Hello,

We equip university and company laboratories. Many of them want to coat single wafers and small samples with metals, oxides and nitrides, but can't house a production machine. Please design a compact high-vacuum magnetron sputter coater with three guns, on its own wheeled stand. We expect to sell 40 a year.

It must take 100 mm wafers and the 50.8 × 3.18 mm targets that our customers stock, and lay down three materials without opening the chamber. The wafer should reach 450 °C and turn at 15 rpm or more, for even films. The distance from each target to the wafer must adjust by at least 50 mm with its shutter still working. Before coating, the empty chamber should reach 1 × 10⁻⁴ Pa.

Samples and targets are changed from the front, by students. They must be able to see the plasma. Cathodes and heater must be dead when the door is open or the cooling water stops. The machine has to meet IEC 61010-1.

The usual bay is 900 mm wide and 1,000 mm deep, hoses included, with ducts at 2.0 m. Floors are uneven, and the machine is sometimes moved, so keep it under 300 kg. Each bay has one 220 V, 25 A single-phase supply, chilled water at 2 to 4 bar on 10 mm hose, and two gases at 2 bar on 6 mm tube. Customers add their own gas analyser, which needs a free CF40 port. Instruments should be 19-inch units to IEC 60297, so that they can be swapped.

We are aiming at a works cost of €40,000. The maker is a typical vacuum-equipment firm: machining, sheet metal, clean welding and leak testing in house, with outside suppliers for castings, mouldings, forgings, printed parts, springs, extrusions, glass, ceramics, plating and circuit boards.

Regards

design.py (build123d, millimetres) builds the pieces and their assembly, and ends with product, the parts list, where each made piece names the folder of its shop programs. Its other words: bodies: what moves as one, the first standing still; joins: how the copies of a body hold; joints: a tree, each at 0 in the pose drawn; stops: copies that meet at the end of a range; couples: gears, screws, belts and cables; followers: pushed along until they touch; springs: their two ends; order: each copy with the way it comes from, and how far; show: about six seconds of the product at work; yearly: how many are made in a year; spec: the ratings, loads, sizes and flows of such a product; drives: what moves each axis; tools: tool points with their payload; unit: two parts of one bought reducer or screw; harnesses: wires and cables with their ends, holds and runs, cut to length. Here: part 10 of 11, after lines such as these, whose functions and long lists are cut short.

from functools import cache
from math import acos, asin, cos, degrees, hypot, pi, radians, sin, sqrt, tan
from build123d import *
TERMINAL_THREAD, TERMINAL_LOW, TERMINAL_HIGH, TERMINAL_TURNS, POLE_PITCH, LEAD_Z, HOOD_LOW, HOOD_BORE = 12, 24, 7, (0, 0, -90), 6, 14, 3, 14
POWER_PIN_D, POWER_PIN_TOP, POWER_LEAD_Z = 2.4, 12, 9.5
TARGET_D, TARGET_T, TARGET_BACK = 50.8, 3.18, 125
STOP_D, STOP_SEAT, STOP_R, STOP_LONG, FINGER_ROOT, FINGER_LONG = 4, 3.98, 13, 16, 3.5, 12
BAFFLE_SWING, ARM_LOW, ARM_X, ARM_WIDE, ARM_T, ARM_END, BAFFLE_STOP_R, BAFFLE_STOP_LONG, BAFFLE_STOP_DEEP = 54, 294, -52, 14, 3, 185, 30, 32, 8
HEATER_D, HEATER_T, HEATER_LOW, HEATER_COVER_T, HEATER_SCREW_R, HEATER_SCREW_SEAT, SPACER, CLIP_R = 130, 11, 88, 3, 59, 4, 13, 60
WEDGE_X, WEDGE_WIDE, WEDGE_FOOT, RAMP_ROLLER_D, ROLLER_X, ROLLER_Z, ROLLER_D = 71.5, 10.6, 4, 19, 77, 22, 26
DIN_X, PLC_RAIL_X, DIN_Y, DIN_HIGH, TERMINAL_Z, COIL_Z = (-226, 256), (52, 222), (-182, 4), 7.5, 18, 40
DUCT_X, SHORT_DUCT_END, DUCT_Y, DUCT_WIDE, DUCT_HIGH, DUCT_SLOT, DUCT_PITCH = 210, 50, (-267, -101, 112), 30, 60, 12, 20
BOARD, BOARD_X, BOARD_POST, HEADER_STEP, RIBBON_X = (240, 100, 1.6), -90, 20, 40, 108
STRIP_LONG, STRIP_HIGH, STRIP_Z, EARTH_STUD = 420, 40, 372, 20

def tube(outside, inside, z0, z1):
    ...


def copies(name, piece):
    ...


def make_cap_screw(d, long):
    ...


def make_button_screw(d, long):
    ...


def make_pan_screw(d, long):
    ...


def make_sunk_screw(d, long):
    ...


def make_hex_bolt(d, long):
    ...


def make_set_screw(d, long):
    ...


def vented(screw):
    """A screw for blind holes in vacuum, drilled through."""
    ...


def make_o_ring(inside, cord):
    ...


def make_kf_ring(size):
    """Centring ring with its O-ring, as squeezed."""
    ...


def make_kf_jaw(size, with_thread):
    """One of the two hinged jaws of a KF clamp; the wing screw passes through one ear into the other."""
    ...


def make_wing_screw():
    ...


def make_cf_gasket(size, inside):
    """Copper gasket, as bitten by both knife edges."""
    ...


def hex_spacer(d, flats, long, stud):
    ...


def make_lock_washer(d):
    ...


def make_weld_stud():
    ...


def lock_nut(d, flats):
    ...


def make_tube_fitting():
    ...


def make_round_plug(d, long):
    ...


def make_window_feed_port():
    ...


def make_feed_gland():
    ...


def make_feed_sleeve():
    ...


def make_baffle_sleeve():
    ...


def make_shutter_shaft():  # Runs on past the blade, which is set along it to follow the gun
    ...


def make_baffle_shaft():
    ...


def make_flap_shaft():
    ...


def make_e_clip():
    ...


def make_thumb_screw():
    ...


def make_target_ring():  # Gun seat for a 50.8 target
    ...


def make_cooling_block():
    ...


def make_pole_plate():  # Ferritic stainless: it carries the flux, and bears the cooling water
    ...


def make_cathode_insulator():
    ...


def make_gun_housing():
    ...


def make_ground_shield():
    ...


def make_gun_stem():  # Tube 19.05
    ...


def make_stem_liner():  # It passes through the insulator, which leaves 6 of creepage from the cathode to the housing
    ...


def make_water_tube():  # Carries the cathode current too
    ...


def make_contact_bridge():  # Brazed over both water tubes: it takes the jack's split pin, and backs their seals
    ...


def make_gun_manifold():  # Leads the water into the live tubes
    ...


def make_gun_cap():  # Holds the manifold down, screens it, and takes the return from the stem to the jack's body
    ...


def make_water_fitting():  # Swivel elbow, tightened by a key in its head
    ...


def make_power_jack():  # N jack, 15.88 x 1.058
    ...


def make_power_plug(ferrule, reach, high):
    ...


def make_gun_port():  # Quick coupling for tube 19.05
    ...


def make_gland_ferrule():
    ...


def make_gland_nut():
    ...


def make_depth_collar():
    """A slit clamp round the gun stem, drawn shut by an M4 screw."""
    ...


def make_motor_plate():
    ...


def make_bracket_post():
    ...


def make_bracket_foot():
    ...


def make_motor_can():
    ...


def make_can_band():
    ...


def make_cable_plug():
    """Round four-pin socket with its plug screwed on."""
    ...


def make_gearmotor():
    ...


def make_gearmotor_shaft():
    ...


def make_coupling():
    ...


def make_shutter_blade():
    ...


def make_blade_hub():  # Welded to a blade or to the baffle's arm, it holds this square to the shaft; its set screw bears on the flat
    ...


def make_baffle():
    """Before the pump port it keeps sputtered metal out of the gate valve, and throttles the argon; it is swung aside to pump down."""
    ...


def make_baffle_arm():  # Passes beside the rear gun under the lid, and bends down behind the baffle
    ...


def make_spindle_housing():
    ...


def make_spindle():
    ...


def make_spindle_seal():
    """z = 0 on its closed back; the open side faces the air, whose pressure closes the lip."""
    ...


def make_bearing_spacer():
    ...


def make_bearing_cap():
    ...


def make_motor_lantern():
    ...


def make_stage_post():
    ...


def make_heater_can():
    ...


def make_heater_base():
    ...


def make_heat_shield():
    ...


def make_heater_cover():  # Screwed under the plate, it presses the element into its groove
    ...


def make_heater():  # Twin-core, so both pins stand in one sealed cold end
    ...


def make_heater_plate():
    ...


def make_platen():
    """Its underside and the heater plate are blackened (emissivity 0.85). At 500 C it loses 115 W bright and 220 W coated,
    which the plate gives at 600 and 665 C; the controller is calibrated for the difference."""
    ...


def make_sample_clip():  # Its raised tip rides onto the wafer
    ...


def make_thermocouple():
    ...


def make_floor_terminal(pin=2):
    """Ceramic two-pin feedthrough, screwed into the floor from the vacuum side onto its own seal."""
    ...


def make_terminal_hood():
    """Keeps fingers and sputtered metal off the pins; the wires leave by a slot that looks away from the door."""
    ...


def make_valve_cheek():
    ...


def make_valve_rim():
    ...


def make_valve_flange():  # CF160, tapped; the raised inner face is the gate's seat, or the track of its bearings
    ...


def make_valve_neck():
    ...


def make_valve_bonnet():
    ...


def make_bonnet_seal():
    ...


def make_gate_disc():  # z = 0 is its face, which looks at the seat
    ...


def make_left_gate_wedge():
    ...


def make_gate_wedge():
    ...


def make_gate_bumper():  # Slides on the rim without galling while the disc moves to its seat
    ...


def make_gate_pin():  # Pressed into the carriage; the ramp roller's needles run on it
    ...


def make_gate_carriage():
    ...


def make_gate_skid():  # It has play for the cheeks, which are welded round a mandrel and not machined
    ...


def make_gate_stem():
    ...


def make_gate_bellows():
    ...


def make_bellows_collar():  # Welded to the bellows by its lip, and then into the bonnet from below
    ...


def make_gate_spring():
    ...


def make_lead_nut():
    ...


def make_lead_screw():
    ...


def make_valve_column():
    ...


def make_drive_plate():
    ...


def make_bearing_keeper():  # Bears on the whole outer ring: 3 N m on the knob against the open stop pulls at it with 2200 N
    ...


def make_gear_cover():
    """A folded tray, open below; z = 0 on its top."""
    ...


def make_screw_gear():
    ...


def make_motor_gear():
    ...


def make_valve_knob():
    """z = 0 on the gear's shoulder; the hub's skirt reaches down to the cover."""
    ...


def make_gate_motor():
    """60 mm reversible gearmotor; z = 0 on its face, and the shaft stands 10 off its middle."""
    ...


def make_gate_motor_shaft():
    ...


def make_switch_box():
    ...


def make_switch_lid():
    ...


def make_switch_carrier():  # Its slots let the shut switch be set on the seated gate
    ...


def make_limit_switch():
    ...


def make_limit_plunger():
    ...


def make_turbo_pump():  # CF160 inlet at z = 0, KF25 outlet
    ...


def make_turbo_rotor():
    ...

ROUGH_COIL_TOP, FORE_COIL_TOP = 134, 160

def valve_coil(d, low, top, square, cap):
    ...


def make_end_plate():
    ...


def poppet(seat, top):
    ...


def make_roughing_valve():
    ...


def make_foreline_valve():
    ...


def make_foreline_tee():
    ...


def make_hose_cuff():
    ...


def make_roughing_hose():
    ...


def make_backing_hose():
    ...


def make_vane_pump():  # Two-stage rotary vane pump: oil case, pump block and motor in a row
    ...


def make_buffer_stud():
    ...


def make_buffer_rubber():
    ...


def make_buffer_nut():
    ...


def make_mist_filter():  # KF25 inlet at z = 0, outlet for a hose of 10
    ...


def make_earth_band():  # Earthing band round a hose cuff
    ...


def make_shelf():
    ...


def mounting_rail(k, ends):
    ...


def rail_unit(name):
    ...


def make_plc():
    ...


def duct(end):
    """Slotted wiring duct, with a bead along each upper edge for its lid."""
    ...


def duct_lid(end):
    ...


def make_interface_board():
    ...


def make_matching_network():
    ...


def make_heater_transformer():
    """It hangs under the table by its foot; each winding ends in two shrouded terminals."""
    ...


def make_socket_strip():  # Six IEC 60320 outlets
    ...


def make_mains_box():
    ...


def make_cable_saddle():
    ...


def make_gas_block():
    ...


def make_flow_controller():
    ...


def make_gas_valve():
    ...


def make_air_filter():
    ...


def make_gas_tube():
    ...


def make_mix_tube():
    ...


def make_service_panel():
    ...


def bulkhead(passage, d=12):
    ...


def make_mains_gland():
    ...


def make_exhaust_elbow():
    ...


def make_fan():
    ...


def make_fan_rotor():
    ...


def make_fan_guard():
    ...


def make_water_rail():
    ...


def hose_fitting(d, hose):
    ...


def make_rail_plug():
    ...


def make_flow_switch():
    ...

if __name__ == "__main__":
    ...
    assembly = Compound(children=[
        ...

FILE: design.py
        *copies("Window feed port", make_window_feed_port()),  # Window feed port
        *copies("Feed seal", make_o_ring(6, 2)),  # Feed seal
        *copies("Feed gland", make_feed_gland()),  # Feed gland
        *copies("Feed sleeve", make_feed_sleeve()),  # Feed sleeve
        *copies("Baffle sleeve", make_baffle_sleeve()),  # Baffle sleeve
        *copies("Set screw M4x8", make_set_screw(4, 8)),  # Set screw M4x8
        *copies("Shutter shaft", make_shutter_shaft()),  # Shutter shaft
        *copies("Baffle shaft", make_baffle_shaft()),  # Baffle shaft
        *copies("Flap shaft", make_flap_shaft()),  # Flap shaft
        *copies("Shaft clip", make_e_clip()),  # Shaft clip
        *copies("Thumb screw", make_thumb_screw()),  # Thumb screw
        *copies("Gun port", make_gun_port()),  # Gun port
        *copies("Stem seal", make_o_ring(19, 3)),  # Stem seal
        *copies("Gland ferrule", make_gland_ferrule()),  # Gland ferrule
        *copies("Gland nut", make_gland_nut()),  # Gland nut
        *copies("Depth collar", make_depth_collar()),  # Depth collar
        *copies("Socket screw M4x16", make_cap_screw(4, 16)),  # Socket screw M4x16
        *copies("Target", tube(TARGET_D, 0, 0, TARGET_T)),  # Target
        *copies("Target ring", make_target_ring()),  # Target ring
        *copies("Cooling block", make_cooling_block()),  # Cooling block
        *copies("Centre magnet", tube(10, 0, 0, 18)),  # Centre magnet
        *copies("Ring magnet", tube(6, 0, 0, 18)),  # Ring magnet
        *copies("Inner water seal", make_o_ring(12, 1.5)),  # Inner water seal
        *copies("Outer water seal", make_o_ring(31, 1.5)),  # Outer water seal
        *copies("Pole plate", make_pole_plate()),  # Pole plate
        *copies("Block screw", vented(make_cap_screw(3, 12))),  # Block screw
        *copies("Water tube", make_water_tube()),  # Water tube
        *copies("Cathode insulator", make_cathode_insulator()),  # Cathode insulator
        *copies("Cathode seal", make_o_ring(24, 2)),  # Cathode seal
        *copies("Housing seal", make_o_ring(24, 2)),  # Housing seal
        *copies("Gun housing", make_gun_housing()),  # Gun housing
        *copies("Cathode screw", make_cap_screw(4, 20)),  # Cathode screw
        *copies("Ground shield", make_ground_shield()),  # Ground shield
        *copies("Shield screw", vented(make_pan_screw(3, 6))),  # Shield screw
        *copies("Gun stem", make_gun_stem()),  # Gun stem
        *copies("Stem liner", make_stem_liner()),  # Stem liner
        *copies("Gun manifold", make_gun_manifold()),  # Gun manifold
        *copies("Contact bridge", make_contact_bridge()),  # Contact bridge
        *copies("Tube seal", make_o_ring(4, 1)),  # Tube seal
        *copies("Gun cap", make_gun_cap()),  # Gun cap
        *copies("Set screw M4x4", make_set_screw(4, 4)),  # Set screw M4x4
        *copies("Power jack", make_power_jack()),  # Power jack
        *copies("Power plug", make_power_plug(5, 14, 6)),  # Power plug
        *copies("RF plug", make_power_plug(12, 22, 10)),  # RF plug
        *copies("Water fitting", make_water_fitting()),  # Water fitting
        *copies("Motor plate", make_motor_plate()),  # Motor plate
        *copies("Bracket foot", make_bracket_foot()),  # Bracket foot
        *copies("Bracket post", make_bracket_post()),  # Bracket post
        *copies("Foot set screw", make_set_screw(4, 6)),  # Foot set screw
        *copies("Shutter motor", make_gearmotor()),  # Shutter motor
        *copies("Shutter motor shaft", make_gearmotor_shaft()),  # Shutter motor shaft
        *copies("Socket screw M3x12", make_cap_screw(3, 12)),  # Socket screw M3x12
        *copies("Coupling", make_coupling()),  # Coupling
        *copies("Coupling screw", make_set_screw(4, 5)),  # Coupling screw
        *copies("Shutter finger", tube(STOP_D, 0, 0, FINGER_LONG)),  # Shutter finger
        *copies("Shutter stop", tube(STOP_D, 0, 0, STOP_LONG)),  # Shutter stop
        *copies("Motor can", make_motor_can()),  # Motor can
        *copies("Can band", make_can_band()),  # Can band
        *copies("Can screw", make_cap_screw(3, 16)),  # Can screw
        *copies("Shutter plug", make_cable_plug()),  # Shutter plug
        *copies("Shutter blade", make_shutter_blade()),  # Shutter blade

        *copies("Blade hub", make_blade_hub()),  # Blade hub
        *copies("Baffle", make_baffle()),  # Baffle
        *copies("Baffle arm", make_baffle_arm()),  # Baffle arm
        *copies("Baffle stop", tube(STOP_D, 0, 0, BAFFLE_STOP_LONG)),  # Baffle stop
        *copies("Spindle housing", make_spindle_housing()),  # Spindle housing
        *copies("Floor seal", make_o_ring(30, 3)),  # Floor seal
        *copies("Spindle seal", make_spindle_seal()),  # Spindle seal
        *copies("Bearing spacer", make_bearing_spacer()),  # Bearing spacer
        *copies("Spindle", make_spindle()),  # Spindle
        *copies("Spindle bearing outer", tube(28, 17.2, 0, 8)),  # Spindle bearing outer
        *copies("Spindle bearing inner", tube(17.1, 12, 0, 8)),  # Spindle bearing inner
        *copies("Bearing cap", make_bearing_cap()),  # Bearing cap
        *copies("Motor lantern", make_motor_lantern()),  # Motor lantern
        *copies("Lantern screw", make_cap_screw(4, 20)),  # Lantern screw
        *copies("Stage motor", make_gearmotor()),  # Stage motor
        *copies("Stage motor shaft", make_gearmotor_shaft()),  # Stage motor shaft
        *copies("Stage post", make_stage_post()),  # Stage post
        *copies("Heater base", make_heater_base()),  # Heater base
        *copies("Heater can", make_heater_can()),  # Heater can
        *copies("Vented screw M4x10", vented(make_cap_screw(4, 10))),  # Vented screw M4x10
        *copies("Heater spacer", tube(8, 4.2, 0, SPACER)),  # Heater spacer
        *copies("Heat shield", make_heat_shield()),  # Heat shield
        *copies("Heater cover", make_heater_cover()),  # Heater cover
        *copies("Heater", make_heater()),  # Heater
        *copies("Heater plate", make_heater_plate()),  # Heater plate
        *copies("Element screw", vented(make_cap_screw(3, 8))),  # Element screw
        *copies("Heater screw", make_cap_screw(4, 50)),  # Heater screw
        *copies("Thermocouple", make_thermocouple()),  # Thermocouple
        *copies("Platen", make_platen()),  # Platen
        *copies("Sample clip", make_sample_clip()),  # Sample clip
        *copies("Floor terminal", make_floor_terminal()),  # Floor terminal
        *copies("Terminal pin", tube(2, 0, -TERMINAL_LOW, TERMINAL_HIGH)),  # Terminal pin
        *copies("Terminal hood", make_terminal_hood()),  # Terminal hood
        *copies("Terminal seal", make_o_ring(12.5, 1.5)),  # Terminal seal
        *copies("Power terminal", make_floor_terminal(POWER_PIN_D)),  # Power terminal
        *copies("Power terminal pin", tube(POWER_PIN_D, 0, -TERMINAL_LOW, POWER_PIN_TOP)),  # Power terminal pin
        *copies("Power terminal seal", make_o_ring(12.5, 1.5)),  # Power terminal seal
        *copies("Valve cheek", make_valve_cheek()),  # Valve cheek
        *copies("Valve rim", make_valve_rim()),  # Valve rim
        *copies("Valve flange", make_valve_flange()),  # Valve flange
        *copies("Valve neck", make_valve_neck()),  # Valve neck
        *copies("Valve bonnet", make_valve_bonnet()),  # Valve bonnet
        *copies("Bonnet seal", make_bonnet_seal()),  # Bonnet seal
        *copies("Pump gasket", make_cf_gasket(160, 152.6)),  # Pump gasket
        *copies("Flange bolt", make_hex_bolt(8, 30)),  # Flange bolt
        *copies("Gate disc", make_gate_disc()),  # Gate disc
        *copies("Gate seal", make_o_ring(155, 3.5)),  # Gate seal
        *copies("Left gate wedge", make_left_gate_wedge()),  # Left gate wedge
        *copies("Gate wedge", make_gate_wedge()),  # Gate wedge
        *copies("Wedge screw", vented(make_sunk_screw(4, 8))),  # Wedge screw
        *copies("Gate bumper", make_gate_bumper()),  # Gate bumper
        *copies("Bumper screw", make_cap_screw(4, 12)),  # Bumper screw
        *copies("Gate pin", make_gate_pin()),  # Gate pin
        *copies("Ramp roller", tube(RAMP_ROLLER_D, 10.03, -4.9, 4.9)),  # Ramp roller
        *copies("Gate bearing outer", tube(ROLLER_D, 15.2, 0, 8)),  # Gate bearing outer
        *copies("Gate bearing inner", tube(15.1, 10, 0, 8)),  # Gate bearing inner
        *copies("Gate carriage", make_gate_carriage()),  # Gate carriage
        *copies("Gate skid", make_gate_skid()),  # Gate skid
        *copies("Gate spring", make_gate_spring()),  # Gate spring
        *copies("Gate stem", make_gate_stem()),  # Gate stem
        *copies("Gate bellows", make_gate_bellows()),  # Gate bellows
        *copies("Bellows collar", make_bellows_collar()),  # Bellows collar
        *copies("Lead nut", make_lead_nut()),  # Lead nut
        *copies("Lead screw", make_lead_screw()),  # Lead screw
        *copies("Lead nut screw", make_cap_screw(3, 8)),  # Lead nut screw
        *copies("Flag pin", tube(4, 0, -30, 0)),  # Flag pin
        *copies("Valve column", make_valve_column()),  # Valve column
        *copies("Drive plate", make_drive_plate()),  # Drive plate
        *copies("Pilot screw", make_sunk_screw(4, 8)),  # Pilot screw
        *copies("Screw bearing outer", tube(26, 15.2, 0, 8)),  # Screw bearing outer
        *copies("Screw bearing inner", tube(15.1, 10, 0, 8)),  # Screw bearing inner
        *copies("Bearing keeper", make_bearing_keeper()),  # Bearing keeper
        *copies("Keeper screw", make_sunk_screw(4, 12)),  # Keeper screw
        *copies("Screw gear", make_screw_gear()),  # Screw gear
        *copies("Gear washer", tube(12, 6.4, 0, 1.6)),  # Gear washer
        *copies("Motor gear", make_motor_gear()),  # Motor gear
        *copies("Gear screw", make_set_screw(4, 5)),  # Gear screw
        *copies("Gate motor", make_gate_motor()),  # Gate motor
        *copies("Gate motor shaft", make_gate_motor_shaft()),  # Gate motor shaft
        *copies("Gear cover", make_gear_cover()),  # Gear cover
        *copies("Cover screw", make_pan_screw(4, 8)),  # Cover screw
        *copies("Valve knob", make_valve_knob()),  # Valve knob
        *copies("Switch box", make_switch_box()),  # Switch box
        *copies("Button screw M4x8", make_button_screw(4, 8)),  # Button screw M4x8
        *copies("Switch lid", make_switch_lid()),  # Switch lid
        *copies("Lid post", hex_spacer(4, 7, 40, 5)),  # Lid post
        *copies("Switch lid screw", make_pan_screw(4, 10)),  # Switch lid screw
        *copies("Limit switch", make_limit_switch()),  # Limit switch
        *copies("Limit plunger", make_limit_plunger()),  # Limit plunger
        *copies("Limit screw", make_cap_screw(2, 10)),  # Limit screw
        *copies("Shut limit screw", make_cap_screw(2, 8)),  # Shut limit screw
        *copies("Switch carrier", make_switch_carrier()),  # Switch carrier
        *copies("Valve plug", make_cable_plug()),  # Valve plug
        *copies("Turbo pump", make_turbo_pump()),  # Turbo pump
        *copies("Turbo rotor", make_turbo_rotor()),  # Turbo rotor
        *copies("Turbo plug", make_round_plug(40, 42)),  # Turbo plug
        *copies("Roughing valve", make_roughing_valve()),  # Roughing valve
        *copies("Roughing coil", valve_coil(47, 36, ROUGH_COIL_TOP, 52, 6)),  # Roughing coil
        *copies("Roughing coil screw", make_round_plug(6, 3)),  # Roughing coil screw
        *copies("Roughing poppet", poppet(-18, 36)),  # Roughing poppet
        *copies("Foreline valve", make_foreline_valve()),  # Foreline valve
        *copies("Foreline coil", valve_coil(69, 22, FORE_COIL_TOP, 72, 35)),  # Foreline coil
        *copies("Foreline end plate", make_end_plate()),  # Foreline end plate
        *copies("Foreline coil screw", make_round_plug(8, 4)),  # Foreline coil screw
        *copies("Foreline poppet", poppet(-18, 22)),  # Foreline poppet
        *copies("Foreline tee", make_foreline_tee()),  # Foreline tee
        *copies("Roughing hose", make_roughing_hose()),  # Roughing hose
        *copies("Roughing cuff", make_hose_cuff()),  # Roughing cuff
        *copies("Backing hose", make_backing_hose()),  # Backing hose
        *copies("Backing cuff", make_hose_cuff()),  # Backing cuff
        *copies("Buffer stud", make_buffer_stud()),  # Buffer stud
        *copies("Buffer rubber", make_buffer_rubber()),  # Buffer rubber
        *copies("Buffer nut", make_buffer_nut()),  # Buffer nut
        *copies("Vane pump", make_vane_pump()),  # Vane pump
        *copies("Vane pump screw", make_cap_screw(6, 12)),  # Vane pump screw
        *copies("Mist filter", make_mist_filter()),  # Mist filter
        *copies("Earth band", make_earth_band()),  # Earth band
        *copies("Earth washer M5", make_lock_washer(5)),  # Earth washer M5
        *copies("Hose earth screw", make_pan_screw(5, 8)),  # Hose earth screw
        *copies("KF16 ring", make_kf_ring(16)),  # KF16 ring
        *copies("KF16 jaw", make_kf_jaw(16, False)),  # KF16 jaw
        *copies("KF16 nut jaw", make_kf_jaw(16, True)),  # KF16 nut jaw
        *copies("KF16 wing screw", make_wing_screw()),  # KF16 wing screw
        *copies("KF25 ring", make_kf_ring(25)),  # KF25 ring
        *copies("KF25 jaw", make_kf_jaw(25, False)),  # KF25 jaw
        *copies("KF25 nut jaw", make_kf_jaw(25, True)),  # KF25 nut jaw
        *copies("KF25 wing screw", make_wing_screw()),  # KF25 wing screw
        *copies("Shelf", make_shelf()),  # Shelf
        *copies("Mounting rail", mounting_rail(0, DIN_X)),  # Mounting rail
        *copies("Short rail", mounting_rail(1, PLC_RAIL_X)),  # Short rail
        *copies("Button screw M4x6", make_button_screw(4, 6)),  # Button screw M4x6
        *copies("Power supply", rail_unit("Power supply")),  # Power supply
        *copies("Heat cut-out", rail_unit("Heat cut-out")),  # Heat cut-out
        *copies("Heater relay", rail_unit("Heater relay")),  # Heater relay
        *copies("Motor relay", rail_unit("Motor relay")),  # Motor relay
        *copies("Contactor", rail_unit("Contactor")),  # Contactor
        *copies("Fuse terminals", rail_unit("Fuse terminals")),  # Fuse terminals
        *copies("Neutral terminals", rail_unit("Neutral terminals")),  # Neutral terminals
        *copies("Earth terminals", rail_unit("Earth terminals")),  # Earth terminals
        *copies("Inlet terminals", rail_unit("Inlet terminals")),  # Inlet terminals
        *copies("PLC", make_plc()),  # PLC
        *copies("Duct", duct(DUCT_X)),  # Duct
        *copies("Short duct", duct(SHORT_DUCT_END)),  # Short duct
        *copies("Duct lid", duct_lid(DUCT_X)),  # Duct lid
        *copies("Short duct lid", duct_lid(SHORT_DUCT_END)),  # Short duct lid
        *copies("Board post", hex_spacer(3, 5.5, BOARD_POST, 5)),  # Board post
        *copies("Interface board", make_interface_board()),  # Interface board
        *copies("Board screw", make_pan_screw(3, 6)),  # Board screw
        *copies("Matching network", make_matching_network()),  # Matching network
        *copies("Socket strip", make_socket_strip()),  # Socket strip
        *copies("Mains box", make_mains_box()),  # Mains box
        *copies("Mains plug", make_round_plug(18, 45)),  # Mains plug
        *copies("Frame earth stud", hex_spacer(6, 13, EARTH_STUD, 10)),  # Frame earth stud
        *copies("Frame earth washer", make_lock_washer(6)),  # Frame earth washer
        *copies("Frame earth screw", make_pan_screw(6, 10)),  # Frame earth screw
        *copies("Chamber earth stud", hex_spacer(5, 10, EARTH_STUD, 7)),  # Chamber earth stud
        *copies("Chamber earth screw", make_pan_screw(5, 8)),  # Chamber earth screw
        *copies("Panel earth stud", make_weld_stud()),  # Panel earth stud
        *copies("Earth screw M5x10", make_pan_screw(5, 10)),  # Earth screw M5x10
        *copies("Cover earth stud", make_weld_stud()),  # Cover earth stud
        *copies("Shelf earth stud", hex_spacer(5, 8, EARTH_STUD, 8)),  # Shelf earth stud
        *copies("Shelf earth nut", lock_nut(5, 8)),  # Shelf earth nut
        *copies("Heater transformer", make_heater_transformer()),  # Heater transformer
        *copies("Transformer screw", make_cap_screw(6, 10)),  # Transformer screw
        *copies("Gas block", make_gas_block()),  # Gas block
        *copies("Gallery plug", make_set_screw(5, 5)),  # Gallery plug
        *copies("Air filter", make_air_filter()),  # Air filter
        *copies("Block fitting", make_tube_fitting()),  # Block fitting
        *copies("Gas seal", make_o_ring(4, 1.5)),  # Gas seal
        *copies("Flow controller", make_flow_controller()),  # Flow controller
        *copies("Gas valve", make_gas_valve()),  # Gas valve
        *copies("Gas plunger", tube(13, 0, 0, 20)),  # Gas plunger
        *copies("Gas tube", make_gas_tube()),  # Gas tube
        *copies("Mix tube", make_mix_tube()),  # Mix tube
        *copies("Service panel", make_service_panel()),  # Service panel
        *copies("Bulkhead union", bulkhead(4)),  # Bulkhead union
        *copies("Bulkhead A5 connector", bulkhead(0)),  # Bulkhead A5 connector
        *copies("Bulkhead A8 connector", bulkhead(0)),  # Bulkhead A8 connector
        *copies("Bulkhead A12 connector", bulkhead(0)),  # Bulkhead A12 connector
        *copies("Bulkhead A17 connector", bulkhead(0)),  # Bulkhead A17 connector
        *copies("Bulkhead B5 connector", bulkhead(0)),  # Bulkhead B5 connector
        *copies("Bulkhead C3 connector", bulkhead(0)),  # Bulkhead C3 connector
        *copies("Bulkhead C6 connector", bulkhead(0)),  # Bulkhead C6 connector
        *copies("Bulkhead D4 connector", bulkhead(0)),  # Bulkhead D4 connector
        *copies("Bulkhead L5 connector", bulkhead(0)),  # Bulkhead L5 connector
        *copies("Bulkhead T4 connector", bulkhead(0)),  # Bulkhead T4 connector
        *copies("Bulkhead M17 connector", bulkhead(0, 17)),  # Bulkhead M17 connector
        *copies("Bulkhead M23 connector", bulkhead(0, 23)),  # Bulkhead M23 connector
        *copies("Bulkhead M17 nut", lock_nut(17, 21)),  # Bulkhead M17 nut
        *copies("Bulkhead M23 nut", lock_nut(23, 27)),  # Bulkhead M23 nut
        *copies("Bulkhead BNC", bulkhead(0)),  # Bulkhead BNC
        *copies("Bulkhead socket", bulkhead(0)),  # Bulkhead socket
        *copies("Bulkhead coax", bulkhead(0, 16)),  # Bulkhead coax
        *copies("Coax nut", lock_nut(16, 19)),  # Coax nut
        *copies("Bulkhead nut", lock_nut(12, 15)),  # Bulkhead nut
        *copies("Mains gland", make_mains_gland()),  # Mains gland
        *copies("Mains gland nut", lock_nut(16, 20)),  # Mains gland nut
        *copies("Exhaust elbow", make_exhaust_elbow()),  # Exhaust elbow
        *copies("Exhaust nut", lock_nut(16, 20)),  # Exhaust nut
        *copies("Fan", make_fan()),  # Fan
        *copies("Fan rotor", make_fan_rotor()),  # Fan rotor
        *copies("Fan guard", make_fan_guard()),  # Fan guard
        *copies("Fan screw", make_cap_screw(4, 50)),  # Fan screw
        *copies("Fan nut", lock_nut(4, 7)),  # Fan nut
        *copies("Water rail", make_water_rail()),  # Water rail
        *copies("Gun outlet", hose_fitting(10, 6)),  # Gun outlet
        *copies("Turbo outlet", hose_fitting(10, 8)),  # Turbo outlet
        *copies("Rail plug", make_rail_plug()),  # Rail plug
        *copies("Chiller fitting", hose_fitting(12, 10)),  # Chiller fitting
        *copies("Flow switch", make_flow_switch()),  # Flow switch
        *copies("Cable saddle", make_cable_saddle()),  # Cable saddle
        *copies("Chamber screw", make_cap_screw(8, 20)),  # Chamber screw
    ])

product = {
    "name": "Three-gun high-vacuum magnetron sputter coater",
    "yearly": 40,
